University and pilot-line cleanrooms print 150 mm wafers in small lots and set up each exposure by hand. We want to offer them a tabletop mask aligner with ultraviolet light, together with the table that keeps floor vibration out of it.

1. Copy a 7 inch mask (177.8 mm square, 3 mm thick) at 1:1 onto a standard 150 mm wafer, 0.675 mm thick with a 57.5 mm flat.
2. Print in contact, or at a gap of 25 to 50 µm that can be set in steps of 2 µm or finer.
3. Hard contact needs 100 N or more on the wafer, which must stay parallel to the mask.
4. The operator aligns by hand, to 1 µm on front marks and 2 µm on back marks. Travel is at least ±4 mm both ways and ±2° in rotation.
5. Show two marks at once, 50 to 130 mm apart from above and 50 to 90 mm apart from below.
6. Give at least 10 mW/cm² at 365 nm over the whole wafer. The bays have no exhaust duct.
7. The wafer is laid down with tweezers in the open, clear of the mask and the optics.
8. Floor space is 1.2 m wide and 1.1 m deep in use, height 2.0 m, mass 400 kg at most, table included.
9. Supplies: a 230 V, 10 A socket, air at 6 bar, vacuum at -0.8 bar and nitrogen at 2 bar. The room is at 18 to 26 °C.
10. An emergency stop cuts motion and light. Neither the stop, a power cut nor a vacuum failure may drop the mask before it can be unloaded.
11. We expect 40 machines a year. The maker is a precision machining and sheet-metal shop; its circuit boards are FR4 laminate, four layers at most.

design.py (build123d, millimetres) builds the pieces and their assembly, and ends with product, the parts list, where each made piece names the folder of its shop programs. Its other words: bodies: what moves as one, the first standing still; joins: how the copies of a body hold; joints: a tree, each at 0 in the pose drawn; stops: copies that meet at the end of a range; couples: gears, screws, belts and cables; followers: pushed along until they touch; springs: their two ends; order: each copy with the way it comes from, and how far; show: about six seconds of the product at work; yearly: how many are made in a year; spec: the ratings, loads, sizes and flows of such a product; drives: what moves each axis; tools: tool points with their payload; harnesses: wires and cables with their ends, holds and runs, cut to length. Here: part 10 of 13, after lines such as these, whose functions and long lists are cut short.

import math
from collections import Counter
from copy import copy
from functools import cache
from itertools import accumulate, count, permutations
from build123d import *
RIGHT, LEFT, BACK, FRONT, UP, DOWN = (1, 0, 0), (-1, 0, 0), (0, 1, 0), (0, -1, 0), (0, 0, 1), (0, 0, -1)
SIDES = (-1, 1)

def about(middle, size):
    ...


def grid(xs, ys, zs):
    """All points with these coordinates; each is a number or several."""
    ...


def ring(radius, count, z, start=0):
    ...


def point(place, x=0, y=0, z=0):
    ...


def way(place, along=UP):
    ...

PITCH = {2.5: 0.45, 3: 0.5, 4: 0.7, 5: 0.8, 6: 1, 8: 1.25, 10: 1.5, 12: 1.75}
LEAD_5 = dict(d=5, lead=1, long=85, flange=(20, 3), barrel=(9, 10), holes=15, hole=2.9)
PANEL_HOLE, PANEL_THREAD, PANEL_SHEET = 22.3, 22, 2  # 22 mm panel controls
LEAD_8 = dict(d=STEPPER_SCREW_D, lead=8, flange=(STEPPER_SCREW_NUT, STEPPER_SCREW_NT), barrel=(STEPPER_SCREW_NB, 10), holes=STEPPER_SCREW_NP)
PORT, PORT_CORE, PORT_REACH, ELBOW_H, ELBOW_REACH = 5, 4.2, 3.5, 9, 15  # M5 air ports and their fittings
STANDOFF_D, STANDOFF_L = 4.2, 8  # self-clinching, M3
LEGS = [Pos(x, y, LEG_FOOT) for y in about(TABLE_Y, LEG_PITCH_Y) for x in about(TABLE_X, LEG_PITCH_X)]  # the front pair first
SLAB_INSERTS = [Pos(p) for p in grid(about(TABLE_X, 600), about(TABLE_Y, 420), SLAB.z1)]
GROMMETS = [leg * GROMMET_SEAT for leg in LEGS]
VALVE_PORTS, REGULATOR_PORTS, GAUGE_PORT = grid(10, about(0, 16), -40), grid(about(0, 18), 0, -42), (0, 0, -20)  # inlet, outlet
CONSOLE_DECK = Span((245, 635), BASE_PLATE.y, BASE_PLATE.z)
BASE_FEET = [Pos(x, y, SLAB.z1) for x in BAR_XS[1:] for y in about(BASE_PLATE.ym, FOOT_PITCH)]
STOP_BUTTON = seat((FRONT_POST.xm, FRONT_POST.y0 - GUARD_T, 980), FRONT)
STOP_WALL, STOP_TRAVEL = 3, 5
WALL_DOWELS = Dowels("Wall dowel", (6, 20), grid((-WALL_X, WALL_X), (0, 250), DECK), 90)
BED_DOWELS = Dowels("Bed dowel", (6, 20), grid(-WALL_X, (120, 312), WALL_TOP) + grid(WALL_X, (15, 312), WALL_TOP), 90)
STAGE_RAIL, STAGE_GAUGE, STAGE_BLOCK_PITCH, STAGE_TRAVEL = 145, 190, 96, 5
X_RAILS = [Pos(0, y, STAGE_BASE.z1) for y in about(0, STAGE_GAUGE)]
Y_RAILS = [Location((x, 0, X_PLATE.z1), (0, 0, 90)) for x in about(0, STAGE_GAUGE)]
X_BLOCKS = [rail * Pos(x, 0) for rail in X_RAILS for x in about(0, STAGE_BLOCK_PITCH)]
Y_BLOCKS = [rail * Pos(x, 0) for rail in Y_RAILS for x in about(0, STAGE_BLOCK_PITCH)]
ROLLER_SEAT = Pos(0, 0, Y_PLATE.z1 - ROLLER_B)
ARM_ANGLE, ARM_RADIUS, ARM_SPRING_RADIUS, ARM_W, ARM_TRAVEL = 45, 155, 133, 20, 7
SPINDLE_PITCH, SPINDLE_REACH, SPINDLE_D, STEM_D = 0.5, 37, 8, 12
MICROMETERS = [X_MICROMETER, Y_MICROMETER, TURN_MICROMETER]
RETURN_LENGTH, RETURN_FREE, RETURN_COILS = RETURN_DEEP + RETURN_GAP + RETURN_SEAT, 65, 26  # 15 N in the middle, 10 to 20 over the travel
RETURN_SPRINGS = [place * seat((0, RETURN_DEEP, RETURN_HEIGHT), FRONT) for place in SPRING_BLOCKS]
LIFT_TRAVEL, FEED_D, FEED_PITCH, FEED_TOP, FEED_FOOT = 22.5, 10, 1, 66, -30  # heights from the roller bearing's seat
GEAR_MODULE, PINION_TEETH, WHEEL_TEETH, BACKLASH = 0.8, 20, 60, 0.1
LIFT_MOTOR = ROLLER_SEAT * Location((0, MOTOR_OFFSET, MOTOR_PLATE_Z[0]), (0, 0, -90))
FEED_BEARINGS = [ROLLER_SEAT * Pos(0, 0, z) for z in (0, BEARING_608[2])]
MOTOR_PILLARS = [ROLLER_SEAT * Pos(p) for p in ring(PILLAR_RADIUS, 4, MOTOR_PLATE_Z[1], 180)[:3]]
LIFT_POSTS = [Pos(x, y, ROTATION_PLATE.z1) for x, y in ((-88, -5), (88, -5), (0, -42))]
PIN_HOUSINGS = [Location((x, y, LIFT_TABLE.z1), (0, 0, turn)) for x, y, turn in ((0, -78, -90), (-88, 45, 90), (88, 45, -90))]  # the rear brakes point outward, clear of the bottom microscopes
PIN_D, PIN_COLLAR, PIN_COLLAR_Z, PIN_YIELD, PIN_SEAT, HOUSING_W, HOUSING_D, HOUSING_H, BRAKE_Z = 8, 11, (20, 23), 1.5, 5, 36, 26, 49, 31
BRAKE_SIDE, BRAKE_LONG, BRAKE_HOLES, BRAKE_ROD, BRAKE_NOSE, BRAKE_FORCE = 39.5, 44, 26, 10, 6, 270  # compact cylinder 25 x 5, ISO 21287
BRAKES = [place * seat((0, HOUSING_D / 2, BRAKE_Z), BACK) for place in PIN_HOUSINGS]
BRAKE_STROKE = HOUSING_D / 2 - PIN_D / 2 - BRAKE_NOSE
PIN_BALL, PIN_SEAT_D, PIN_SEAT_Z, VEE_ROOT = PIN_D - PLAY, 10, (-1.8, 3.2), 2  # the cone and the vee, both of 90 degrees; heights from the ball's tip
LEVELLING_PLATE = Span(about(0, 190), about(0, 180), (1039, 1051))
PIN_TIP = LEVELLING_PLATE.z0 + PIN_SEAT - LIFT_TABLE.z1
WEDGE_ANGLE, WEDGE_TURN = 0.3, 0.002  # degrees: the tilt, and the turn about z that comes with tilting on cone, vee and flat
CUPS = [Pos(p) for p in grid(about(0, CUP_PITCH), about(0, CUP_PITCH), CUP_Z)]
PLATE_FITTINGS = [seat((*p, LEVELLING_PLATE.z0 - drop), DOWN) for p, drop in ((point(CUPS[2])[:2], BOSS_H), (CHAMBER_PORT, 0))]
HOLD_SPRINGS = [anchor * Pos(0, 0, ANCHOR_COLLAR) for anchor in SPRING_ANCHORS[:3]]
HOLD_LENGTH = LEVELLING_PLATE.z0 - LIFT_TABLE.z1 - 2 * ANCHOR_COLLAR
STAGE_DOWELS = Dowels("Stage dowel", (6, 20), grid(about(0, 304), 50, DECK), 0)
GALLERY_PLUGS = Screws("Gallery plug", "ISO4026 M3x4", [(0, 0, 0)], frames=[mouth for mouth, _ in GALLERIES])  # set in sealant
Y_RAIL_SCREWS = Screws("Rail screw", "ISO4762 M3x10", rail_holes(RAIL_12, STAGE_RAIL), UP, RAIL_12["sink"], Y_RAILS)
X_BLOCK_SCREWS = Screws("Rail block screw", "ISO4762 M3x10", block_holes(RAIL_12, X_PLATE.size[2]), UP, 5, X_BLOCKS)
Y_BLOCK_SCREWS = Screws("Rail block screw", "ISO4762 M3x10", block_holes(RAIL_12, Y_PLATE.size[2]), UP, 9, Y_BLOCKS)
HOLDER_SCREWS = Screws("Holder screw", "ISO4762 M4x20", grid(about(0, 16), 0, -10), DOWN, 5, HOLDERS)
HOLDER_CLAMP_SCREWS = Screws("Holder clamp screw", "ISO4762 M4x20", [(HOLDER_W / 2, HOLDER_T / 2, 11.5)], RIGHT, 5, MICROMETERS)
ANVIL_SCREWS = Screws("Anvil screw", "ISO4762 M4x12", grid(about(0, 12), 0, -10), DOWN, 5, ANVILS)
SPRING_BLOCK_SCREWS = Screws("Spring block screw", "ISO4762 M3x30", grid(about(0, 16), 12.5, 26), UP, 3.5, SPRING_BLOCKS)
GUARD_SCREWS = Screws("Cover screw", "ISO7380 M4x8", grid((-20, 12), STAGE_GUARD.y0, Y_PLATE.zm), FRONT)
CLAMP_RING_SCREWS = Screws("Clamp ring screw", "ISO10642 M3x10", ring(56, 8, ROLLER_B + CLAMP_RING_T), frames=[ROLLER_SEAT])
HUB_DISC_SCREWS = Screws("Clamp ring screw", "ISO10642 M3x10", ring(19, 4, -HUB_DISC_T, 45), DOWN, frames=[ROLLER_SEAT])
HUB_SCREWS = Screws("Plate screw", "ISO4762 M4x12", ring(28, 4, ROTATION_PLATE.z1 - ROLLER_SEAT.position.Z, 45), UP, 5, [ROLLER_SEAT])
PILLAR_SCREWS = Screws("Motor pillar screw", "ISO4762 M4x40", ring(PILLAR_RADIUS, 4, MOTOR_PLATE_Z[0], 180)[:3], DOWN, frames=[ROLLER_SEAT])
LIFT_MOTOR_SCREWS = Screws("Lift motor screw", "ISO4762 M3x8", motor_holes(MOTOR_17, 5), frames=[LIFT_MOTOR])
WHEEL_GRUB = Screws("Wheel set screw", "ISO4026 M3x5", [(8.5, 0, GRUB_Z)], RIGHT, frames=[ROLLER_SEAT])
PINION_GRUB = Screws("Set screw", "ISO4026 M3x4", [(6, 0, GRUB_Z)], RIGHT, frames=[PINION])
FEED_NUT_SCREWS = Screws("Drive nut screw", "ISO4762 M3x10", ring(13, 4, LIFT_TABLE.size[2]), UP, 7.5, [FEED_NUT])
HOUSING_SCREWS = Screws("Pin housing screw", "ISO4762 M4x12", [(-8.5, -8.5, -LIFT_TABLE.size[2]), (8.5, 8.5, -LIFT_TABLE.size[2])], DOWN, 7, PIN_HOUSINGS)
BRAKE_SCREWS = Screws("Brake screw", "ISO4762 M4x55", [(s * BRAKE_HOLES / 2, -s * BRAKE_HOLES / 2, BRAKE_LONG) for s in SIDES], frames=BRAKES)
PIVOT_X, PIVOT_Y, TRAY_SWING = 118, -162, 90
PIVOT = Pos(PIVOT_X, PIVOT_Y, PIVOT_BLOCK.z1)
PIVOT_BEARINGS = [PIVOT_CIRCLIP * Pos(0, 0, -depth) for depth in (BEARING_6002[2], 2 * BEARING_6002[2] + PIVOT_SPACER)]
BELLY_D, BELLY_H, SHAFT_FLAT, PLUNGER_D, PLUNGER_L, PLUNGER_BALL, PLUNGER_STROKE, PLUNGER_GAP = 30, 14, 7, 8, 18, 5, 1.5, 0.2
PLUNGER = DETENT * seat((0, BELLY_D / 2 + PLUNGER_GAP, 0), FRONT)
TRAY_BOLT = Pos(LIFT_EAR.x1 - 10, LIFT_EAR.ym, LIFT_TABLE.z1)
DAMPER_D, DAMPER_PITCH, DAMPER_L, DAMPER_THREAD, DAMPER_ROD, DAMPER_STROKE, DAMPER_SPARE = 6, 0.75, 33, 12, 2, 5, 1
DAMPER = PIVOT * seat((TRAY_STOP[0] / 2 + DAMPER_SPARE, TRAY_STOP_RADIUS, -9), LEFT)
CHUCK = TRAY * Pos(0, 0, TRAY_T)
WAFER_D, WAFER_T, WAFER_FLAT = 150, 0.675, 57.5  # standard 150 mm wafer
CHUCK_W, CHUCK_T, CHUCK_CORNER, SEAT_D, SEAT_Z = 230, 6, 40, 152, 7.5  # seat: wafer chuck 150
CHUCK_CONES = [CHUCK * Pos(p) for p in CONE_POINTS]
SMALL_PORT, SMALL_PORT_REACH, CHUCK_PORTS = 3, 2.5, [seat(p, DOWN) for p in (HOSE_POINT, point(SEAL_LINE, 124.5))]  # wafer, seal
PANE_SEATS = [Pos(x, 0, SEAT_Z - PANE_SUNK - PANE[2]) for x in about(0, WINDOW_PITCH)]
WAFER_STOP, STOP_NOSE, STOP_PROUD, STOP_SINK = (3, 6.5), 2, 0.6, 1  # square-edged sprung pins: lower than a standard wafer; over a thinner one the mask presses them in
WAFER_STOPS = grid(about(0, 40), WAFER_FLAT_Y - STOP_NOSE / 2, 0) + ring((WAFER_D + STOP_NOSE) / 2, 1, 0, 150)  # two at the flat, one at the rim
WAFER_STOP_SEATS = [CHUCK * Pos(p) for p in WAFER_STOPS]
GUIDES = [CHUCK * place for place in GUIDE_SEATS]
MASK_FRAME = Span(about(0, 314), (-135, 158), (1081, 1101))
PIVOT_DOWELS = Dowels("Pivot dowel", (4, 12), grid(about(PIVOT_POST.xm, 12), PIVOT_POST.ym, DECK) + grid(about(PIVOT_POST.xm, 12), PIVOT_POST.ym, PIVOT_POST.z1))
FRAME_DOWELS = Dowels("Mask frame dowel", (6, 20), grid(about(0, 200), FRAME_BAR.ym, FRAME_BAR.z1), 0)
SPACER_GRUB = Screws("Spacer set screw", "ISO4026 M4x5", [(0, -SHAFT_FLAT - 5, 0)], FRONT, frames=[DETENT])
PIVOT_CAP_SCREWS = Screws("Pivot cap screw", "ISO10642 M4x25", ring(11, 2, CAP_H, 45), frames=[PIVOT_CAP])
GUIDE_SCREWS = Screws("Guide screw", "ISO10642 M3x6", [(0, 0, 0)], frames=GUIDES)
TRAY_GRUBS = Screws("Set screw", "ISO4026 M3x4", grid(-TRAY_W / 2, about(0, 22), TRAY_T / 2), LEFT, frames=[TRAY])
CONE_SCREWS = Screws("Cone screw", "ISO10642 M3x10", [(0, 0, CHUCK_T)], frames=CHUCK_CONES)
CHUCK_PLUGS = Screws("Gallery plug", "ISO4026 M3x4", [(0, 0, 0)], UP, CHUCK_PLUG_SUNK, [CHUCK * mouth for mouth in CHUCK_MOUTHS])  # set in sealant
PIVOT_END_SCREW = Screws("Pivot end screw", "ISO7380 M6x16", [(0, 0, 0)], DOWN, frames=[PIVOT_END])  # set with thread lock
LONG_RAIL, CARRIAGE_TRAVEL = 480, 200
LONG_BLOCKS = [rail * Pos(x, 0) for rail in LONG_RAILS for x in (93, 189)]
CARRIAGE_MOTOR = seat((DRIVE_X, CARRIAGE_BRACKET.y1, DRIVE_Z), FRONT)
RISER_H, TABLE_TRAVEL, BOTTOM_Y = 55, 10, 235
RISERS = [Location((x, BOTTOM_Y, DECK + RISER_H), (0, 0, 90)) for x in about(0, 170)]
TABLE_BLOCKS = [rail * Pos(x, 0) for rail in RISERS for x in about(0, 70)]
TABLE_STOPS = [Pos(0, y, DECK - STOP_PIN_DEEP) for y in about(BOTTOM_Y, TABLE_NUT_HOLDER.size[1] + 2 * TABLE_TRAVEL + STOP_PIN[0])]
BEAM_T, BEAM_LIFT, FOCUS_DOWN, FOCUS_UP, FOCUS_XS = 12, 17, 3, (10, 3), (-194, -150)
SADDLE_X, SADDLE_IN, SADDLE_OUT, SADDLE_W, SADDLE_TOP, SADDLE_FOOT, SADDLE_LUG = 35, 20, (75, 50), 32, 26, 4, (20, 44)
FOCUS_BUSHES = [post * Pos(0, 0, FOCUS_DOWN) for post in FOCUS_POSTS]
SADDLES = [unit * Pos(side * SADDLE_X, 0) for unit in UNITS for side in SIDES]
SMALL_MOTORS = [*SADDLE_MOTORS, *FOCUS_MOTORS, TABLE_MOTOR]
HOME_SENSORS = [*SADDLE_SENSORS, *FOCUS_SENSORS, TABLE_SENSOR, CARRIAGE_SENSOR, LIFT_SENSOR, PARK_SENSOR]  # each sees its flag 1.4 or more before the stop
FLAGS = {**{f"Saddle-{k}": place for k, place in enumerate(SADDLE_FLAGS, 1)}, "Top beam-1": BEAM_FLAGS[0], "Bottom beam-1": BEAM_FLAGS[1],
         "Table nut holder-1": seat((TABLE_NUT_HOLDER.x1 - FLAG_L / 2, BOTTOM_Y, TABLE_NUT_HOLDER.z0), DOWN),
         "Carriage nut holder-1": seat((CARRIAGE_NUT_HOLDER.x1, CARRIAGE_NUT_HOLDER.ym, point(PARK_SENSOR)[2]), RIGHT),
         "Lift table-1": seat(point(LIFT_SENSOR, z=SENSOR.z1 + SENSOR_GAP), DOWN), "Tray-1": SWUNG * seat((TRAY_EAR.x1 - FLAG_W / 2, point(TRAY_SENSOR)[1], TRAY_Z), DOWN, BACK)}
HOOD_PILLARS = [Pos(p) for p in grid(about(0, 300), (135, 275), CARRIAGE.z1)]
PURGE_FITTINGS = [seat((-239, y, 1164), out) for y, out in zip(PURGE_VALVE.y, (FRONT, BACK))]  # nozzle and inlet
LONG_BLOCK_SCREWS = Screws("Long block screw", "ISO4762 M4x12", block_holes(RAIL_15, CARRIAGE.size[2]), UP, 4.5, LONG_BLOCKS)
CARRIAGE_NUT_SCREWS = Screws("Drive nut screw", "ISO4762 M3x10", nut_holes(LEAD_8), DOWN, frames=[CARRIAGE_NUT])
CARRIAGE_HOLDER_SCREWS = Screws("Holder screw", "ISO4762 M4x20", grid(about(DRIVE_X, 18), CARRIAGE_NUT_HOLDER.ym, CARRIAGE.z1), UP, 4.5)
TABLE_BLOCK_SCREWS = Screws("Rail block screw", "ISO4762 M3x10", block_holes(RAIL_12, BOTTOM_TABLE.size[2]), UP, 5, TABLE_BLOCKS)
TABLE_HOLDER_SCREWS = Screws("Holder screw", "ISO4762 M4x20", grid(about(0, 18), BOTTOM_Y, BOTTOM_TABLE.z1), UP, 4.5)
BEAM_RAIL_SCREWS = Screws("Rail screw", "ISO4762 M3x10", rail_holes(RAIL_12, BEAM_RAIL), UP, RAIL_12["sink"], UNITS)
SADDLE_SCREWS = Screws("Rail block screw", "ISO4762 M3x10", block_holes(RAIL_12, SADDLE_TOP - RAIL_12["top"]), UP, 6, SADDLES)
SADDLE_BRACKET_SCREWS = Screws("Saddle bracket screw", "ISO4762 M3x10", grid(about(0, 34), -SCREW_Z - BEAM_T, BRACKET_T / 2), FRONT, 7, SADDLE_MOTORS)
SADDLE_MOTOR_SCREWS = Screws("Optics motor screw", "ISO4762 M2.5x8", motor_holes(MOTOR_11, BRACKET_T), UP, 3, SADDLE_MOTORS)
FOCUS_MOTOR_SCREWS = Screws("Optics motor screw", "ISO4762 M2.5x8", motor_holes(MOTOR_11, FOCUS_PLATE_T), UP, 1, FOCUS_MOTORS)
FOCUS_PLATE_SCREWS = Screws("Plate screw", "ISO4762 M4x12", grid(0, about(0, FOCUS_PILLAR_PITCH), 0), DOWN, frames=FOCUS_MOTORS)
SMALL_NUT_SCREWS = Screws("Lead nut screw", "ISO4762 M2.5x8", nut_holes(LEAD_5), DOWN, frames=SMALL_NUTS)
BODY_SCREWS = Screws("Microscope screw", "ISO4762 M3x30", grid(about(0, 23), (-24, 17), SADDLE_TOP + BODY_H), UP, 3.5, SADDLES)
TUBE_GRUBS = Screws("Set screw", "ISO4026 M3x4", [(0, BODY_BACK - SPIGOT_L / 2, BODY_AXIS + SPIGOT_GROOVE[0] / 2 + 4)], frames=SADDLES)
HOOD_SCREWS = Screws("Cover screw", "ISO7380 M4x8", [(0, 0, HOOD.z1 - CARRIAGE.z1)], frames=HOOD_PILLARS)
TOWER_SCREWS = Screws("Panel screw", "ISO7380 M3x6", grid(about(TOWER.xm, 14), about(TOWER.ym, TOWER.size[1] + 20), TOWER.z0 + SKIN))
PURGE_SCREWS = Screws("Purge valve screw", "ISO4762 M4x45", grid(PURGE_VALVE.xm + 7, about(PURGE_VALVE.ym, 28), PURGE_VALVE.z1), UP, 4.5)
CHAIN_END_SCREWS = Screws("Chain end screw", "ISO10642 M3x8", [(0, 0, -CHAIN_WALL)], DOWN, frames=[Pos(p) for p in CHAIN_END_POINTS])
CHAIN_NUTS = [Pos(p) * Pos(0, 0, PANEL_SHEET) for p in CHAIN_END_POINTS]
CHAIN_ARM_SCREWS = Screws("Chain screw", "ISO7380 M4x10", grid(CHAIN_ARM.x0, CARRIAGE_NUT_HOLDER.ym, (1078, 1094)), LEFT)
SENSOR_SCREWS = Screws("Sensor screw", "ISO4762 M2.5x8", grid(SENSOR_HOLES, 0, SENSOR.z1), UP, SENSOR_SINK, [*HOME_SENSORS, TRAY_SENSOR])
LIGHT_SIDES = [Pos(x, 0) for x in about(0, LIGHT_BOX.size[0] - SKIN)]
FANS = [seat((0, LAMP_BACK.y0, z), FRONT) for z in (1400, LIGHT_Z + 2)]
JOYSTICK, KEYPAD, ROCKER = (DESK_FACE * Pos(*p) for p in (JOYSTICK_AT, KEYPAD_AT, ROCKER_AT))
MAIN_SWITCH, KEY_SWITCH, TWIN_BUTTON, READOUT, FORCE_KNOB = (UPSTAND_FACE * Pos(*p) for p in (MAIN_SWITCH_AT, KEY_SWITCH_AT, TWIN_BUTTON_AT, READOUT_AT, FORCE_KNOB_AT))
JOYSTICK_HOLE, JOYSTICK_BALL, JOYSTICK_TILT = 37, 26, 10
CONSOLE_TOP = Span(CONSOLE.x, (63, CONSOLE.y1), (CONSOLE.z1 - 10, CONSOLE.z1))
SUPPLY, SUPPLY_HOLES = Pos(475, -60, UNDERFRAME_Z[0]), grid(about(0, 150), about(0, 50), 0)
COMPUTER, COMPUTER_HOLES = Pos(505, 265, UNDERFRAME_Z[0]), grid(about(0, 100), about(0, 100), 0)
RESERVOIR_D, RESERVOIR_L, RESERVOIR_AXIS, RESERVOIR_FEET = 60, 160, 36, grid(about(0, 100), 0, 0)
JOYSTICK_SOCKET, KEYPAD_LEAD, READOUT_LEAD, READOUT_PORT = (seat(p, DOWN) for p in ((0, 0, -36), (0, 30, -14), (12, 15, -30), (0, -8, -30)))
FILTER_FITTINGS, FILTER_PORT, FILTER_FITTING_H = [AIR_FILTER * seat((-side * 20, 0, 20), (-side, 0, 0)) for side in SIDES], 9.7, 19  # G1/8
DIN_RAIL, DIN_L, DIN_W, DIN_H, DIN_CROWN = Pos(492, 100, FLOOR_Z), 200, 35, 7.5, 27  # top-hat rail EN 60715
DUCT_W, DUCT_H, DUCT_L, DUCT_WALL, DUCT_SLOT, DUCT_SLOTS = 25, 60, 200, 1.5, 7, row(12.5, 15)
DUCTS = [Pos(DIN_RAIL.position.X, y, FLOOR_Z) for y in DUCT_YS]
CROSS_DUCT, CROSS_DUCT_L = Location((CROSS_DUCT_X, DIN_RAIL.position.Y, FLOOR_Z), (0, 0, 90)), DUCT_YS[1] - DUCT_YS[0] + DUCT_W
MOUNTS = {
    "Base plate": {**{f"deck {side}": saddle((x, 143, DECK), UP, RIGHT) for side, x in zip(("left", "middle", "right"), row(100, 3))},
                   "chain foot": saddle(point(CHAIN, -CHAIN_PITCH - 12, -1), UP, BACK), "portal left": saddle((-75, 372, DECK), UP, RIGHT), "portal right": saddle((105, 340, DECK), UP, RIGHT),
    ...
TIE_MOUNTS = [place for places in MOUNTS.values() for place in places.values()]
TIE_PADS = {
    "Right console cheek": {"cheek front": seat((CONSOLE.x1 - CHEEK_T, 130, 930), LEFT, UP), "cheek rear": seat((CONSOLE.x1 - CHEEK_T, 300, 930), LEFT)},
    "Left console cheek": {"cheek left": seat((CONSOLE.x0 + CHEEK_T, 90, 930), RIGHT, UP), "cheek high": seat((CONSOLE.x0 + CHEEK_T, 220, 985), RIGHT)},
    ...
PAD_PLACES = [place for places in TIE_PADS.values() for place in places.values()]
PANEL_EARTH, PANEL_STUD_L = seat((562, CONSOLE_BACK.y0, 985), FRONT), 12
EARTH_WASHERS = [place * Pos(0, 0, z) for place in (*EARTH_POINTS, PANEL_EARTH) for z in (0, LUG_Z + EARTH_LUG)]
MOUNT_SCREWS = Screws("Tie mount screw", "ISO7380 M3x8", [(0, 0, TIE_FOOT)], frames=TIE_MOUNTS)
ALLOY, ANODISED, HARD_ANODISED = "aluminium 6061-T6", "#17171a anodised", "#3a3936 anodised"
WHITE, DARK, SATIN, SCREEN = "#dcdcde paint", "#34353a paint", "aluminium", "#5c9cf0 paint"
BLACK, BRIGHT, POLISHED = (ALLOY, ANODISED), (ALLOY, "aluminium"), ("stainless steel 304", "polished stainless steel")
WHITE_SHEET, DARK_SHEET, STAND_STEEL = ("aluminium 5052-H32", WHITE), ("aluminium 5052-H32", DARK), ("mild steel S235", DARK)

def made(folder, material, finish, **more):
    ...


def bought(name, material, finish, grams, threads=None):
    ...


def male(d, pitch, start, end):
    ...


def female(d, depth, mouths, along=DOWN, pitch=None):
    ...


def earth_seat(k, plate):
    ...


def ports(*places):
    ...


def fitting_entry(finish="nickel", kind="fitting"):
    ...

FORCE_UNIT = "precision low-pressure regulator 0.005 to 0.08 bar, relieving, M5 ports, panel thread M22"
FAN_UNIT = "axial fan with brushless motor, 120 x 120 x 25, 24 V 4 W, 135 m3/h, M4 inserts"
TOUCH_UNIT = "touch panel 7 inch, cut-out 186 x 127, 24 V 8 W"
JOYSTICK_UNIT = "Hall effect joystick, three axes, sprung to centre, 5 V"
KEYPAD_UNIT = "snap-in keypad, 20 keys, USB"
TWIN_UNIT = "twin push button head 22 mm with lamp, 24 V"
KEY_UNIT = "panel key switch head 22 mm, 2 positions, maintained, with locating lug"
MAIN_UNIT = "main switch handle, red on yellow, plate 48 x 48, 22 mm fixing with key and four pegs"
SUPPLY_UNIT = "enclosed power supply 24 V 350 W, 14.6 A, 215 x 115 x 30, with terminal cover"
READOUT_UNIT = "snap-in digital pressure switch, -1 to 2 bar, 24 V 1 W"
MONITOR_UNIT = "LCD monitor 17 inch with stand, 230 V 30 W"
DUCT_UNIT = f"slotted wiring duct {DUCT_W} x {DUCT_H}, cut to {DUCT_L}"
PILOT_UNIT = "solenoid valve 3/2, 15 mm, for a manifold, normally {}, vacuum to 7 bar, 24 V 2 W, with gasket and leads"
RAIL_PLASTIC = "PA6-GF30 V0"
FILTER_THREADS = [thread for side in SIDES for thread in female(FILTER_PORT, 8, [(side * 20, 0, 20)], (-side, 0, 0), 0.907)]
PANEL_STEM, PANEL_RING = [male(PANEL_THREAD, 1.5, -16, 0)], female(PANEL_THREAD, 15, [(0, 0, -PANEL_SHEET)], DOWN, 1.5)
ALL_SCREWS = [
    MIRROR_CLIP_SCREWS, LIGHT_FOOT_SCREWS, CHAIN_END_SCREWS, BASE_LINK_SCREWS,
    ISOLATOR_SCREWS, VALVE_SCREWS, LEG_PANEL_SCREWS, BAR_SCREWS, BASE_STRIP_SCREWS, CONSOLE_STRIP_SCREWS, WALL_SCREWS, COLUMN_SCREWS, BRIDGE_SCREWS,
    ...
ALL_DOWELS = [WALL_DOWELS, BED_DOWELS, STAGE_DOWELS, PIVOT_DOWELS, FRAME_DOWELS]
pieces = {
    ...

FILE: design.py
    "Right lamp hood": made("right_lamp_hood", *WHITE_SHEET),
    "Lamp front": made("lamp_front", *WHITE_SHEET),
    "Lamp back": made("lamp_back", *DARK_SHEET),
    "Fan frame": bought(FAN_UNIT, "pbt", "black plastic", 110),
    "Fan rotor": bought(FAN_UNIT, "pbt", "black plastic", 50),
    "Fan guard": bought("finger guard for a 120 mm fan", "pbt", "black plastic", 22),
    "Touch panel": bought(TOUCH_UNIT, "aluminium", "#c9c9cd paint", 520),
    "Touch screen": bought(TOUCH_UNIT, "glass", SCREEN, 50),
    "Touch panel clamp": bought("mounting clip frame for a 7 inch touch panel", "pa6", "black plastic", 35),
    "Console deck": made("console_deck", *BLACK, threads=earth_seat(2, CONSOLE_DECK)),
    "Console strip": made("console_strip", ALLOY, WHITE),
    "Left console cheek": made("left_console_cheek", ALLOY, "polished aluminium"),
    "Right console cheek": made("right_console_cheek", ALLOY, "polished aluminium"),
    "Trim bar": made("trim_bar", *BRIGHT),
    "Desk panel": made("desk_panel", *POLISHED),
    "Switch panel": made("switch_panel", *POLISHED),
    "Console top": made("console_top", *BLACK, threads=earth_seat(4, CONSOLE_TOP)),
    "Console back": made("console_back", *DARK_SHEET),
    "Console floor": made("console_floor", "aluminium 5052-H32", "aluminium"),
    "Power supply": bought(SUPPLY_UNIT, "aluminium", "aluminium", 760, female(4, 4, SUPPLY_HOLES, UP)),
    "Terminal cover": bought(SUPPLY_UNIT, "PC V0", "clear", 3),
    "Computer": bought("fanless industrial computer 24 V 45 W, 180 x 130 x 55", "aluminium", DARK, 1400, female(4, 6, COMPUTER_HOLES, UP)),
    "Joystick base": bought(JOYSTICK_UNIT, "pa6", "black plastic", 90, female(3, 5, ring(23, 4, 0, 45), UP)),
    "Joystick handle": bought(JOYSTICK_UNIT, "pa6", "black plastic", 35),
    "Keypad": bought(KEYPAD_UNIT, "abs", "black plastic", 60),
    "Keypad keys": bought(KEYPAD_UNIT, "abs", "#c4c6c8 plastic", 20),
    "Speed rocker": bought("snap-in rocker switch 30 x 11, 24 V", "pa6", "grey plastic", 8),
    "Push button": bought("push button head 22 mm, flush", "pa6", "black plastic", 12, PANEL_STEM),
    "Twin button": bought(TWIN_UNIT, "pa6", "black plastic", 18, PANEL_STEM),
    "Twin button keys": bought(TWIN_UNIT, "pa6", "white plastic", 3),
    "Key switch plate": bought(KEY_UNIT, "pa6", "#c4c6c8 plastic", 14, PANEL_STEM),
    "Key switch lock": bought(KEY_UNIT, "zinc alloy", "blackened steel", 24),
    "Main switch plate": bought(MAIN_UNIT, "pa6", "#f2c200 plastic", 20, PANEL_STEM),
    "Main switch knob": bought(MAIN_UNIT, "pa6", "red plastic", 9),
    "Main switch contacts": bought("load switch block 2-pole 230 V 16 A with fixing ring, 22 mm", "pa6", "black plastic", 60, PANEL_RING),
    "Contact block": bought("contact block 1 NO + 1 NC with fixing ring, 22 mm", "pa6", "grey plastic", 30, PANEL_RING),
    "Twin contacts": bought("contact block 1 NO + 1 NC with 24 V lamp and fixing ring, 22 mm", "pa6", "grey plastic", 36, PANEL_RING),
    "Pressure readout": bought(READOUT_UNIT, "abs", "white plastic", 60, ports(READOUT_PORT)),
    "Readout display": bought(READOUT_UNIT, "glass", "#9fc02a paint", 3),
    "Force regulator": bought(FORCE_UNIT, "zinc", "aluminium", 130, [male(22, 1.5, 0, 10), *female(PORT, 6, REGULATOR_PORTS, UP)]),
    "Force knob": bought(FORCE_UNIT, "aluminium", "aluminium", 12, female(22, 11, [(0, 0, 0)], UP, 1.5)),
    "Mains inlet": bought("IEC appliance inlet C14, 230 V 10 A, with fuse and filter, snap-in, 2 mm panel", "pa6", "black plastic", 60),
    "Bulkhead fitting": bought("push-in bulkhead reducer M12, 6 to 4 mm tube, vacuum to 10 bar", "brass", "nickel", 20, [male(12, 1.75, -20, 0)]),
    "Bulkhead nut": {"bought": "ISO4035 M12"},
    "Air filter": bought("filter regulator G1/8, 0.5 to 8 bar", "aluminium", "#c9a23a paint", 220, female(4, 8, grid(about(0, 26), 0, 0), UP) + FILTER_THREADS),
    "Filter fitting": bought("push-in fitting G1/8, 6 mm tube, 10 bar", "brass", "nickel", 9, [male(FILTER_PORT, 0.907, -6, 0)]),
    "Monitor outlet": bought("IEC appliance outlet, sheet F, 230 V 10 A, snap-in, 2 mm panel", "pa6", "black plastic", 12),
    "Video coupler": bought("HDMI feed-through coupler, snap-in, 2 mm panel", "abs", "black plastic", 8),
    "Panel earth stud": bought("self-clinching earth pin with M4 thread, 12 long", "stainless steel 304", "stainless steel", 1, [male(4, PITCH[4], PANEL_SHEET - PANEL_STUD_L, 0)]),
    "DIN rail": bought(f"DIN rail 35 x 7.5, {DIN_L} long", "zinc steel", "zinc steel", 66),
    "End stop": bought("screw end clamp (rail clip) for DIN rail, 6 wide", RAIL_PLASTIC, "grey plastic", 6),
    "Circuit protector": bought("electronic circuit protector for DIN rail, 24 V, four channels of 1 to 8 A with their returns", RAIL_PLASTIC, "grey plastic", 120),
    "Contactor": bought("contactor 9 A for DIN rail, 3 poles and a mirror contact, coil 24 V 3 W with suppressor diode", RAIL_PLASTIC, "#d8d8d2 plastic", 130),
    "Safety relay": bought("safety relay for DIN rail, 24 V 2 W, two channels, monitored start, semiconductor output", RAIL_PLASTIC, "#f2c200 plastic", 150),
    "Earth terminal": bought("earth terminal block 2.5 mm2 for DIN rail, six wires", RAIL_PLASTIC, "#8fb830 plastic", 12),
    "Neutral terminal": bought("terminal block 2.5 mm2 for DIN rail, four wires, blue", RAIL_PLASTIC, "#2f5fd0 plastic", 10),
    "Live terminal": bought("terminal block 2.5 mm2 for DIN rail, four wires, grey", RAIL_PLASTIC, "grey plastic", 10),
    "Breaker": bought("miniature circuit breaker for DIN rail, 1 pole, 230 V, C 6 A", RAIL_PLASTIC, "white plastic", 67),
    "Wiring duct": bought(DUCT_UNIT, "pvc", "grey plastic", 42),
    "Duct cover": bought(f"cover for wiring duct {DUCT_W}, cut to {DUCT_L}", "pvc", "grey plastic", 11),
    "Cross duct": bought(DUCT_UNIT.replace(str(DUCT_L), f"{CROSS_DUCT_L:g}"), "pvc", "grey plastic", 38),
    "Cross duct cover": bought(f"cover for wiring duct {DUCT_W}, cut to {CROSS_DUCT_L:g}", "pvc", "grey plastic", 10),
    "Valve manifold": made("valve_manifold", *BRIGHT),
    "Pilot valve": bought(PILOT_UNIT.format("closed"), "pbt", "black plastic", 36),
    "Mask valve": bought(PILOT_UNIT.format("open"), "pbt", "black plastic", 36),
    "Brake valve": bought(PILOT_UNIT.format("open"), "pbt", "black plastic", 36),
    "Vacuum sensor": bought("pressure sensor M5, -1 to 2 bar, 24 V, output 1 to 5 V, with lead", "stainless steel", "stainless steel", 9, [male(PORT, PITCH[PORT], -PORT_REACH, 0)]),
    "Console elbow": fitting_entry(kind="elbow"),
    "Console tee": fitting_entry(kind="tee"),
    "Manifold fitting": fitting_entry(),
    "Vacuum reservoir": bought("vacuum reservoir 0.4 l with non-return valve, push-in ports for 4 mm tube", "aluminium", "aluminium", 190, female(4, 8, RESERVOIR_FEET, UP)),
    "Console board": made("console_board", "FR4", "green plastic"),
    "Board plate": made("board_plate", "aluminium 5052-H32", "aluminium"),
    "Motion board": made("motion_board", "FR4", "green plastic"),
    "Board standoff": {"bought": f"STANDOFF M3x{STANDOFF_L}"},
    "USB hub": bought("industrial USB 3 hub, five ports, 24 V 18 W", "aluminium", DARK, 140),
    "Cable bridge": made("cable_bridge", *DARK_SHEET),
    "Base link": made("base_link", "stainless steel 304", "stainless steel"),
    "Adhesive tie mount": bought("self-adhesive mount 19 x 19 for cable ties to 4.8", "pa6", "black plastic", 1),
    "Monitor case": bought(MONITOR_UNIT, "abs", "#bfc0c2 plastic", 2600),
    "Monitor screen": bought(MONITOR_UNIT, "glass", SCREEN, 500),
    "Monitor stand": bought(MONITOR_UNIT, "abs", "black plastic", 1500),
    **{pattern.name: {"bought": pattern.size, "finish": "stainless steel"} for pattern in ALL_SCREWS},
    **{pattern.name: {"bought": "ISO2338 {}x{}".format(*pattern.size)} for pattern in ALL_DOWELS},
}

# ---------------------------------------------------------------- Product: what moves
def one(*names, number=1):
    return [f"{name}-{number}" for name in names]


def some(name, first, last):
    return [f"{name}-{k}" for k in range(first, last + 1)]


def every(name, places):
    return some(name, 1, len(places))


def heads(*patterns):
    return [name for pattern in patterns for name in pattern.names()]


def joined(kind, firsts, seconds):
    """One to one, or all to a single one."""
    return [[a, b, kind] for a, b in zip(firsts, seconds * len(firsts) if len(seconds) == 1 else seconds)]


def joint(name, kind, on, moves, place, axis=None, limits=None, **more):
    return {"name": name, "type": kind, "on": on, "moves": moves, "at": point(place), "axis": axis or way(place), **({"range": limits} if limits else {}), **more}


def stop(name, at, first, second):
    return {"joint": name, "at": at, "between": [first, second]}


STAGE_AXES, STAGE_BODIES, STAGE_PARTS = ("stage x", "stage y", "rotation"), ("frame", "x slide", "y slide", "turntable"), ("X", "Y", "Rotation")
LEVELS = ("top", "bottom")
SCOPES = [f"{level} {side}" for level in LEVELS for side in ("left", "right")]
SCOPE_BODIES = [f"{level.title()} microscope body-{k}" for level in LEVELS for k in (1, 2)]
OPTICS_AXES = [*[(f"{scope} x", f"{scope.split()[0]} beam", RIGHT) for scope in SCOPES], ("top focus", "carriage", UP), ("bottom focus", "bottom table", UP),
               ("bottom y", "frame", BACK)]  # joint, the body that carries its motor, its way


def micrometer_mount(k):
    return [f"{STAGE_PARTS[k]} holder-1", *one("Micrometer sleeve", "Spring block", number=k + 1), *HOLDER_SCREWS.names(k), *HOLDER_CLAMP_SCREWS.names(k), *SPRING_BLOCK_SCREWS.names(k)]


def optics_nut(k):
    return [f"Optics lead nut-{k + 1}", *SMALL_NUT_SCREWS.names(k)]


def home_switch(k):
    return [f"Home switch-{k + 1}", *SENSOR_SCREWS.names(k)]


def flag(carrier):
    return [f"Sensor flag-{list(FLAGS).index(carrier) + 1}"]


def mount_numbers(carrier):
    return [TIE_MOUNTS.index(place) for place in MOUNTS[carrier].values()]


def mounts(carrier):
    return [*[f"Tie mount-{k + 1}" for k in mount_numbers(carrier)], *MOUNT_SCREWS.names(*mount_numbers(carrier))]


def tie_pads(carrier):
    return [f"Adhesive tie mount-{PAD_PLACES.index(place) + 1}" for place in TIE_PADS[carrier].values()]


def focus_drive(k):
    return [*some(f"{LEVELS[k].title()} focus post", 1, 2), *some("Focus pillar", 2 * k + 1, 2 * k + 2), f"Focus motor plate-{k + 1}", f"Optics motor-{k + 5}",
            *FOCUS_MOTOR_SCREWS.names(k), *FOCUS_PLATE_SCREWS.names(k), *home_switch(4 + k)]


def beam_copies(k):
    pair = (2 * k, 2 * k + 1)
    return [f"{LEVELS[k].title()} beam-1", f"Beam rail-{k + 1}", *BEAM_RAIL_SCREWS.names(k), *some("Saddle stop pin", 3 * k + 1, 3 * k + 3), *optics_nut(4 + k),
            *[name for n in pair for name in one("Focus bush", "Saddle bracket", "Optics motor", number=n + 1)], *SADDLE_BRACKET_SCREWS.names(*pair), *SADDLE_MOTOR_SCREWS.names(*pair),
            *home_switch(pair[0]), *home_switch(pair[1]), *flag(f"{LEVELS[k].title()} beam-1"), *mounts(f"{LEVELS[k].title()} beam")]


def microscope_copies(k):
    objective = one("Objective adapter", "Objective lock ring", "Top objective", number=k + 1) if k < 2 else one("Objective shim", "Bottom objective", number=k - 1)
    return [*one("Beam rail block", "Saddle", "Rod mirror", "Video tube", "Camera", number=k + 1), SCOPE_BODIES[k], *objective, *optics_nut(k), *SADDLE_SCREWS.names(k), *BODY_SCREWS.names(k),
            *TUBE_GRUBS.names(k), *flag(f"Saddle-{k + 1}")]


bodies = {
    "frame": one("Granite slab", "Base plate"),
    "x slide": [*one("X plate", "X anvil"), *every("X rail block", X_BLOCKS), *every("Y rail", Y_RAILS), *micrometer_mount(1), *ANVIL_SCREWS.names(0), *heads(X_BLOCK_SCREWS, Y_RAIL_SCREWS)],
    "y slide": [*one("Y plate", "Y anvil", "Stage guard", "Roller bearing outer", "Bearing clamp ring"), *every("Y rail block", Y_BLOCKS), *micrometer_mount(2), *ANVIL_SCREWS.names(1),
                *mounts("Y plate"), *heads(Y_BLOCK_SCREWS, GUARD_SCREWS, CLAMP_RING_SCREWS)],
    "turntable": [*one("Rotation plate", "Rotation anvil", "Rotation hub", "Hub disc", "Roller bearing inner", "Lift motor", "Lift motor stator", "Lift motor leads", "Lift motor plate"), *every("Feed bearing outer", FEED_BEARINGS),
                  *every("Motor pillar", MOTOR_PILLARS), *every("Lift post", LIFT_POSTS), *ANVIL_SCREWS.names(2), *home_switch(8), *heads(HUB_SCREWS, HUB_DISC_SCREWS, PILLAR_SCREWS, LIFT_MOTOR_SCREWS)],
    **{f"{axis} thimble": one("Micrometer thimble", number=k + 1) for k, axis in enumerate(STAGE_AXES)},
    "feed screw": [*one("Feed screw", "Feed screw lock nut", "Lift wheel"), *every("Feed bearing inner", FEED_BEARINGS), *heads(WHEEL_GRUB)],
    "lift pinion": [*one("Lift pinion", "Lift motor shaft"), *heads(PINION_GRUB)],
    "lift table": [*one("Lift table", "Feed nut"), *every("Lift bush", LIFT_POSTS), *every("Pin housing", PIN_HOUSINGS), *every("Brake cylinder", BRAKES),
                   *some("Spring anchor", 1, 3), *some("Brake tee", 1, 2), *one("Brake elbow"), *flag("Lift table-1"), *heads(FEED_NUT_SCREWS, HOUSING_SCREWS, BRAKE_SCREWS)],
    **{f"levelling pin {k}": one("Levelling pin", number=k) for k in (1, 2, 3)},
    **{f"brake rod {k}": one("Brake rod", number=k) for k in (1, 2, 3)},
    "levelling plate": [*one("Levelling plate", "Port cup", "Cone seat", "Pin pad", "Vee seat"), *every("Suction cup", CUPS), *every("Tube fitting", PLATE_FITTINGS),
                        *some("Spring anchor", 4, 6), *heads(GALLERY_PLUGS)],
    "tray": [*one("Tray", "Pivot shaft", "Pivot spacer", "Pivot washer", "Pivot cap", "Tray stop pin"), *flag("Tray-1"), *every("Pivot bearing inner", PIVOT_BEARINGS), *heads(PIVOT_CAP_SCREWS, SPACER_GRUB, PIVOT_END_SCREW, TRAY_GRUBS)],
    "detent ball": one("Ball plunger ball"),
    "tray bolt": one("Tray bolt"),
    "damper rod": one("Tray damper rod"),
    "chuck": [*one("Chuck", "Contact seal", "Wafer"), *every("Chuck fitting", CHUCK_PORTS), *every("Chuck cone", CHUCK_CONES), *every("Chuck window", PANE_SEATS), *every("Wafer stop", WAFER_STOPS),
              *every("Loading guide", GUIDES), *heads(GUIDE_SCREWS, CONE_SCREWS, CHUCK_PLUGS)],
    **{f"wafer stop {k}": one("Wafer stop pin", number=k) for k in (1, 2, 3)},

    "carriage": [*one("Carriage plate", "Carriage nut holder", "Carriage nut", "Microscope hood", "Tower band", "Tower back", "Tower outer cheek", "Tower inner cheek", "Purge valve"),
                 *every("Long rail block", LONG_BLOCKS), *every("Hood pillar", HOOD_PILLARS), *focus_drive(0), *one("Chain arm", "Drag chain end"), *every("Chain end nut", CHAIN_NUTS),
                 *every("Purge fitting", PURGE_FITTINGS), *mounts("Carriage plate"), *flag("Carriage nut holder-1"),
                 *heads(LONG_BLOCK_SCREWS, CARRIAGE_NUT_SCREWS, CARRIAGE_HOLDER_SCREWS, HOOD_SCREWS, TOWER_SCREWS, PURGE_SCREWS, CHAIN_ARM_SCREWS, CHAIN_END_SCREWS)],
    "carriage screw": one("Carriage lead screw"),
    "bottom table": [*one("Bottom table", "Table nut holder"), *every("Table rail block", TABLE_BLOCKS), *optics_nut(6), *flag("Table nut holder-1"), *focus_drive(1), *heads(TABLE_BLOCK_SCREWS, TABLE_HOLDER_SCREWS)],
    **{f"{level} beam": beam_copies(k) for k, level in enumerate(LEVELS)},
    **{f"{scope} microscope": microscope_copies(k) for k, scope in enumerate(SCOPES)},
    **{f"{axis} screw": one("Optics lead screw", number=k + 1) for k, (axis, _, _) in enumerate(OPTICS_AXES)},
    **{f"fan rotor {k}": one("Fan rotor", number=k) for k in (1, 2)},
    "joystick": one("Joystick handle"),
    "stop button": one("Stop button head"),
    "main switch": one("Main switch knob"),
    "key": one("Key switch lock"),
}

LEG_COPIES = [*some("Front leg", 1, 2), *some("Rear leg", 1, 2)]
DUCT_COPIES, DUCT_COVERS = [*every("Wiring duct", DUCTS), "Cross duct-1"], [*every("Duct cover", DUCTS), "Cross duct cover-1"]
VALVE_COPIES = [*some("Pilot valve", 1, 5), "Mask valve-1", "Brake valve-1"]
LIGHT_BANDS = one("Light housing front", "Light housing top", "Light housing back")
PAD_CARRIERS = {"Upper beam": sorted(3 * some("Upper beam", 1, 2)), "Rear leg": [*some("Rear leg", 1, 2), *2 * one("Rear leg")]}
joins = [
    *joined("weld", 2 * some("Upper beam", 1, 2), LEG_COPIES),
    *joined("weld", 2 * some("Lower beam", 1, 2), LEG_COPIES),
    *joined("weld", LEG_COPIES[2:], one("Rear beam")),
    *joined("weld", every("Sole plate", LEGS), LEG_COPIES),
    *joined("weld", every("Head plate", LEGS), LEG_COPIES),
    *joined("press", every("Isolator baffle", LEGS), every("Isolator pot", LEGS)),
    *joined("glue", every("Isolator piston", LEGS), every("Isolator diaphragm", LEGS)),
    *[["Granite slab-1", piston, "rests"] for piston in every("Isolator piston", LEGS)],
    *joined("rests", every("Base foot pad", BASE_FEET), one("Granite slab")),
    *joined("clamp", [f"{part} holder-1" for part in STAGE_PARTS], every("Micrometer sleeve", MICROMETERS)),
    *joined("glue", every("Lift bush", LIFT_POSTS), one("Lift table")),
    *joined("glue", every("Slab insert", SLAB_INSERTS), one("Granite slab")),
    *joined("snap", every("Leg grommet", GROMMETS), LEG_COPIES),
    *joined("press", WALL_DOWELS.names + STAGE_DOWELS.names + PIVOT_DOWELS.names[:2], one("Base plate")),
    *joined("press", BED_DOWELS.names, one("Left wall", "Left wall", "Right wall", "Right wall")),
    *joined("press", PIVOT_DOWELS.names[2:], one("Pivot post")),
    *joined("press", FRAME_DOWELS.names, one("Frame bar")),
    *joined("glue", one("Cone seat", "Pin pad", "Vee seat"), one("Levelling plate")),
    ["Earth stud-2", "Rear leg-2", "weld"],
    ["Earth stud-6", "Switch panel-1", "weld"],
    ["Earth stud-7", "Desk panel-1", "weld"],
    *joined("glue", every("Sensor flag", FLAGS), list(FLAGS)),  # epoxy
    ["Pivot bearing outer-1", "Pivot block-1", "glue"],  # retaining compound takes the play out of the upper seat
    ["Pivot circlip-1", "Pivot block-1", "snap"],
    *joined("glue", ["Contact seal-1", *every("Chuck window", PANE_SEATS)], one("Chuck")),  # silicone adhesive
    ["Tray buffer-1", "Pivot block-1", "glue"],
    ["Loading frame-1", "Frame peg-1", "rests"],
    ["Tray stop pin-1", "Tray-1", "press"],
    *joined("press", every("Wafer stop", WAFER_STOPS), one("Chuck")),
    ["Wafer-1", "Chuck-1", "rests"],
    *joined("press", every("Table stop pin", TABLE_STOPS), one("Base plate")),
    *joined("press", some("Saddle stop pin", 1, 3), one("Top beam")),
    *joined("press", some("Saddle stop pin", 4, 6), one("Bottom beam")),
    *joined("glue", some("Focus bush", 1, 2), one("Top beam")),
    *joined("glue", some("Focus bush", 3, 4), one("Bottom beam")),
    *joined("glue", every("Rod mirror", SADDLES), SCOPE_BODIES),
    *joined("weld", one("Tower back", "Tower outer cheek", "Tower inner cheek"), one("Tower band")),
    *joined("weld", one("Tower outer cheek", "Tower inner cheek"), one("Tower back")),
    ["Fold mirror-1", "Mirror plate-1", "glue"],  # silicone adhesive
    *[join for side in every("Light housing side", LIGHT_SIDES) for join in joined("weld", LIGHT_BANDS, [side])],
    ["Skirt-1", "Skirt side-1", "weld"],
    ["Left lamp hood-1", "Right lamp hood-1", "weld"],
    *joined("glue", one("Touch screen", "Readout display"), one("Touch panel", "Pressure readout")),
    ["Touch panel clamp-1", "Touch panel-1", "clamp"],
    *joined("snap", one("Keypad", "Speed rocker", "Pressure readout", "Mains inlet"), one("Desk panel", "Desk panel", "Switch panel", "Console back")),
    *joined("snap", one("Monitor outlet", "Video coupler"), one("Console back")),
    *joined("clamp", some("End stop", 1, 3), one("DIN rail")),
    *joined("snap", DUCT_COVERS, DUCT_COPIES),
    ["Panel earth stud-1", "Console back-1", "press"],
    *joined("press", some("Board standoff", 1, 8), one("Board plate")),
    *joined("press", some("Board standoff", 9, 12), one("Console floor")),
    *[join for carrier in TIE_PADS for join in joined("glue", tie_pads(carrier), PAD_CARRIERS.get(carrier, one(carrier)))],
    ["Monitor stand-1", "Console top-1", "rests"],
]

ROTATION = round(math.degrees(ARM_TRAVEL / ARM_RADIUS), 1)
THIMBLE_TURNS = [360 * travel / SPINDLE_PITCH for travel in (STAGE_TRAVEL, STAGE_TRAVEL, ARM_TRAVEL)]
CHUCK_RISE = MASK_FRAME.z0 - WAFER_T - point(CHUCK, z=SEAT_Z)[2]
CONTACT = point(CHUCK)[2] - LEVELLING_PLATE.z1 + CHUCK_RISE  # the lift at which the wafer meets the mask; beyond it the levelling pins give
SADDLE_RANGES = [sorted(side * (x - SADDLE_X) for x in (SADDLE_IN, out)) for out in SADDLE_OUT for side in SIDES]
joints = [
    *[joint(f"{axis} micrometer", "screw", STAGE_BODIES[k], f"{axis} thimble", MICROMETERS[k], way(MICROMETERS[k], BACK), about(0, 2 * THIMBLE_TURNS[k]), pitch=SPINDLE_PITCH)
      for k, axis in enumerate(STAGE_AXES)],
    joint("stage x", "slide", "frame", "x slide", X_RAILS[0], RIGHT, about(0, 2 * STAGE_TRAVEL)),
    joint("stage y", "slide", "x slide", "y slide", Y_RAILS[0], BACK, about(0, 2 * STAGE_TRAVEL)),
    joint("rotation", "hinge", "y slide", "turntable", ROLLER_SEAT, UP, about(0, 2 * ROTATION)),
    joint("lift", "slide", "turntable", "lift table", LIFT_POSTS[0], UP, (0, LIFT_TRAVEL)),
    joint("feed screw", "hinge", "turntable", "feed screw", ROLLER_SEAT),
    joint("lift pinion", "hinge", "turntable", "lift pinion", LIFT_MOTOR),
    *[joint(f"levelling pin {k}", "slide", "lift table", f"levelling pin {k}", place, UP, (-PIN_YIELD, 0)) for k, place in enumerate(PIN_HOUSINGS, 1)],
    *[joint(f"brake {k}", "slide", "lift table", f"brake rod {k}", place, way(place, DOWN), (0, BRAKE_STROKE)) for k, place in enumerate(BRAKES, 1)],
    joint("wedge", "ball", "levelling pin 1", "levelling plate", PIN_HOUSINGS[0] * Pos(0, 0, PIN_TIP - PIN_BALL / 2), UP,
          {"tilt": about(0, 2 * WEDGE_ANGLE), "lean": about(0, 2 * WEDGE_ANGLE), "turn": about(0, WEDGE_TURN)}, lifts_off=True),
    joint("tray", "hinge", "frame", "tray", PIVOT, UP, (-TRAY_SWING, 0), holds_by=one("Ball plunger ball", "Pivot spacer")),
    joint("tray detent", "slide", "frame", "detent ball", PLUNGER, BACK, (0, PLUNGER_STROKE)),
    joint("tray damper", "slide", "frame", "damper rod", DAMPER, RIGHT, (0, DAMPER_STROKE)),
    joint("tray bolt", "slide", "frame", "tray bolt", TRAY_BOLT, UP, (0, LIFT_TRAVEL), lifts_off=True),
    joint("chuck", "slide", "tray", "chuck", CHUCK_CONES[0], UP, (0, CHUCK_RISE), lifts_off=True),  # once lifted it rides on the levelling plate, and follows the stage
    *[joint(f"wafer stop {k}", "slide", "chuck", f"wafer stop {k}", place, UP, (-STOP_SINK, 0), holds_by=one("Wafer stop", "Wafer stop pin", number=k)) for k, place in enumerate(WAFER_STOP_SEATS, 1)],
    joint("carriage", "slide", "frame", "carriage", LONG_BLOCKS[0], BACK, (-CARRIAGE_TRAVEL, 0)),
    joint("carriage screw", "hinge", "frame", "carriage screw", CARRIAGE_MOTOR, BACK),
    joint("bottom y", "slide", "frame", "bottom table", RISERS[0], BACK, about(0, 2 * TABLE_TRAVEL)),
    joint("top focus", "slide", "carriage", "top beam", FOCUS_BUSHES[0], UP, (-FOCUS_DOWN, FOCUS_UP[0])),
    joint("bottom focus", "slide", "bottom table", "bottom beam", FOCUS_BUSHES[2], UP, (-FOCUS_DOWN, FOCUS_UP[1])),
    *[joint(f"{scope} x", "slide", f"{LEVELS[k // 2]} beam", f"{scope} microscope", SADDLES[k], RIGHT, SADDLE_RANGES[k]) for k, scope in enumerate(SCOPES)],
    *[joint(f"{axis} screw", "hinge", on, f"{axis} screw", motor, along) for (axis, on, along), motor in zip(OPTICS_AXES, SMALL_MOTORS)],
    *[joint(f"fan {k}", "hinge", "frame", f"fan rotor {k}", place) for k, place in enumerate(FANS, 1)],
    joint("joystick", "ball", "frame", "joystick", JOYSTICK * Pos(0, 0, JOYSTICK_BALL), limits=about(0, 2 * JOYSTICK_TILT), holds_by=one("Joystick base", "Joystick handle")),
    joint("stop button", "slide", "frame", "stop button", STOP_BUTTON, BACK, (0, STOP_TRAVEL), holds_by=one("Stop button body", "Stop button head")),
    joint("main switch", "hinge", "frame", "main switch", MAIN_SWITCH, limits=(0, 90), holds_by=one("Main switch plate", "Main switch knob")),
    joint("key switch", "hinge", "frame", "key", KEY_SWITCH, limits=(0, 90), holds_by=one("Key switch plate", "Key switch lock")),
]

stops = [
    stop("tray", 0, "Tray stop pin-1", "Tray buffer-1"),
    stop("tray", -TRAY_SWING, "Tray stop pin-1", "Pivot block-1"),
    stop("chuck", 0, "Chuck-1", "Tray-1"),
    stop("lift", 0, "Lift bush-1", "Rotation plate-1"),
    stop("lift", LIFT_TRAVEL, "Lift bush-1", "Lift post-1"),
    *[stop(f"levelling pin {k}", at, f"Levelling pin-{k}", other) for k in (1, 2, 3) for at, other in ((0, f"Pin housing-{k}"), (-PIN_YIELD, "Lift table-1"))],
    stop("carriage", 0, "Carriage nut holder-1", "Carriage bracket-1"),
    stop("carriage", -CARRIAGE_TRAVEL, "Carriage nut holder-1", "Screw steady-1"),
    stop("bottom y", -TABLE_TRAVEL, "Table nut holder-1", "Table stop pin-1"),
    stop("bottom y", TABLE_TRAVEL, "Table nut holder-1", "Table stop pin-2"),
    stop("top focus", -FOCUS_DOWN, "Focus bush-1", "Carriage plate-1"),
    stop("top focus", FOCUS_UP[0], "Focus bush-1", "Top focus post-1"),
    stop("bottom focus", -FOCUS_DOWN, "Focus bush-3", "Bottom table-1"),
    stop("bottom focus", FOCUS_UP[1], "Focus bush-3", "Bottom focus post-1"),
    *[stop(f"{scope} x", at, f"Saddle-{k + 1}", f"Saddle stop pin-{k + k // 2 + end + 1}") for k, scope in enumerate(SCOPES) for end, at in enumerate(SADDLE_RANGES[k])],
]

couples = [
    {"follows": "feed screw", "drive": "lift", "ratio": -360 / FEED_PITCH, "between": one("Feed screw", "Feed nut")},
    {"follows": "lift pinion", "drive": "feed screw", "ratio": -WHEEL_TEETH / PINION_TEETH, "between": one("Lift pinion", "Lift wheel")},
    {"follows": "carriage screw", "drive": "carriage", "ratio": -360 / LEAD_8["lead"], "between": one("Carriage lead screw", "Carriage nut"), "unit": True},
    *[{"follows": f"{axis} screw", "drive": axis, "ratio": -360 / LEAD_5["lead"], "between": one("Optics lead screw", "Optics lead nut", number=k), "unit": True}
      for k, (axis, _, _) in enumerate(OPTICS_AXES, 1)],
]

followers = [
    *[{"joint": axis, "between": [f"{STAGE_PARTS[k]} anvil-1", f"Micrometer thimble-{k + 1}"], "toward": toward} for k, (axis, toward) in enumerate(zip(STAGE_AXES, (1, -1, 1)))],
    *[{"joint": f"levelling pin {k}", "between": [f"Levelling pin-{k}", bearer], "toward": 1} for k, bearer in enumerate(one("Pin pad", "Vee seat"), 2)],
    {"joint": "tray damper", "between": one("Tray damper rod", "Tray stop pin"), "toward": -1},
    {"joint": "tray detent", "between": one("Ball plunger ball", "Pivot spacer"), "toward": -1},
    {"joint": "tray bolt", "between": one("Tray bolt", "Lift table"), "toward": -1},
    {"joint": "chuck", "between": one("Chuck", "Levelling plate"), "toward": -1},
]

springs = [
    *[{"copy": f"Return spring-{k + 1}", "from": [STAGE_BODIES[k], point(place)], "to": [STAGE_BODIES[k + 1], point(place, z=RETURN_LENGTH)]} for k, place in enumerate(RETURN_SPRINGS)],
    *[{"copy": f"Levelling spring-{k}", "from": ["lift table", point(place)], "to": [f"levelling pin {k}", point(place, z=PIN_COLLAR_Z[0])]} for k, place in enumerate(PIN_HOUSINGS, 1)],
    *[{"copy": f"Hold-down spring-{k}", "from": ["lift table", point(place)], "to": ["levelling plate", point(place, z=HOLD_LENGTH)]} for k, place in enumerate(HOLD_SPRINGS, 1)],
]

drives = [
    {"joint": "lift", "by": one("Lift motor", "Lift motor shaft"), "rated": 300, "peak": 600, "speed": 3, "brake": False},
    {"joint": "carriage", "by": one("Carriage motor", "Carriage lead screw"), "rated": 90, "peak": 140, "speed": 40, "brake": False},
    *[{"joint": axis, "by": one("Optics motor", "Optics lead screw", number=k), "rated": 80, "peak": 130, "speed": 5, "brake": False} for k, (axis, _, _) in enumerate(OPTICS_AXES, 1)],
    *[{"joint": f"brake {k}", "by": one("Brake cylinder", "Brake rod", number=k), "rated": BRAKE_FORCE, "peak": BRAKE_FORCE, "speed": 50, "brake": False} for k in (1, 2, 3)],
    *[{"joint": f"fan {k}", "by": one("Fan frame", "Fan rotor", number=k), "rated": 0.008, "peak": 0.015, "speed": 15000, "brake": False} for k in (1, 2)],
]

# ---------------------------------------------------------------- Product: order of assembly
def put(names, comes=UP, travel=60):
    return {"put": names, "from": comes, "travel": travel}


def group(name, steps, comes=UP, travel=60):
    """Built aside, then put in its place."""
    return [{"group": name, "steps": steps}, put([f"@{name}"], comes, travel)]


def screw_in(pattern, *frames):
    """One step for each way from which the screws come."""
    ways = {}
    for k in frames or range(len(pattern.frames)):
        ways.setdefault(tuple(round(v, 6) + 0 for v in way(pattern.frames[k], pattern.up)), []).extend(pattern.names(k))
    return [put(names, comes, pattern.length + pattern.sink + 2) for comes, names in ways.items()]


def switch_steps(k):
    return [put([f"Home switch-{k + 1}"], way(HOME_SENSORS[k]), 10), *screw_in(SENSOR_SCREWS, k)]


def flag_step(carrier):
    return put(flag(carrier), way(FLAGS[carrier]), 5)


def mount_steps(carrier):
    return [step for k in mount_numbers(carrier) for step in (put([f"Tie mount-{k + 1}"], way(TIE_MOUNTS[k]), 8), *screw_in(MOUNT_SCREWS, k))]


def pad_steps(*carriers):
    return [put([name], way(place), 8) for carrier in carriers for name, place in zip(tie_pads(carrier), TIE_PADS[carrier].values())]


def earth_steps(k, stud=True):
    names = [f"Earth stud-{k + 1}", *[name for n in (1, 2) for name in one("Earth washer", "Earth nut", number=2 * k + n)]]
    return [put([name], way(EARTH_WASHERS[2 * k]), 22) for name in names[not stud:]]
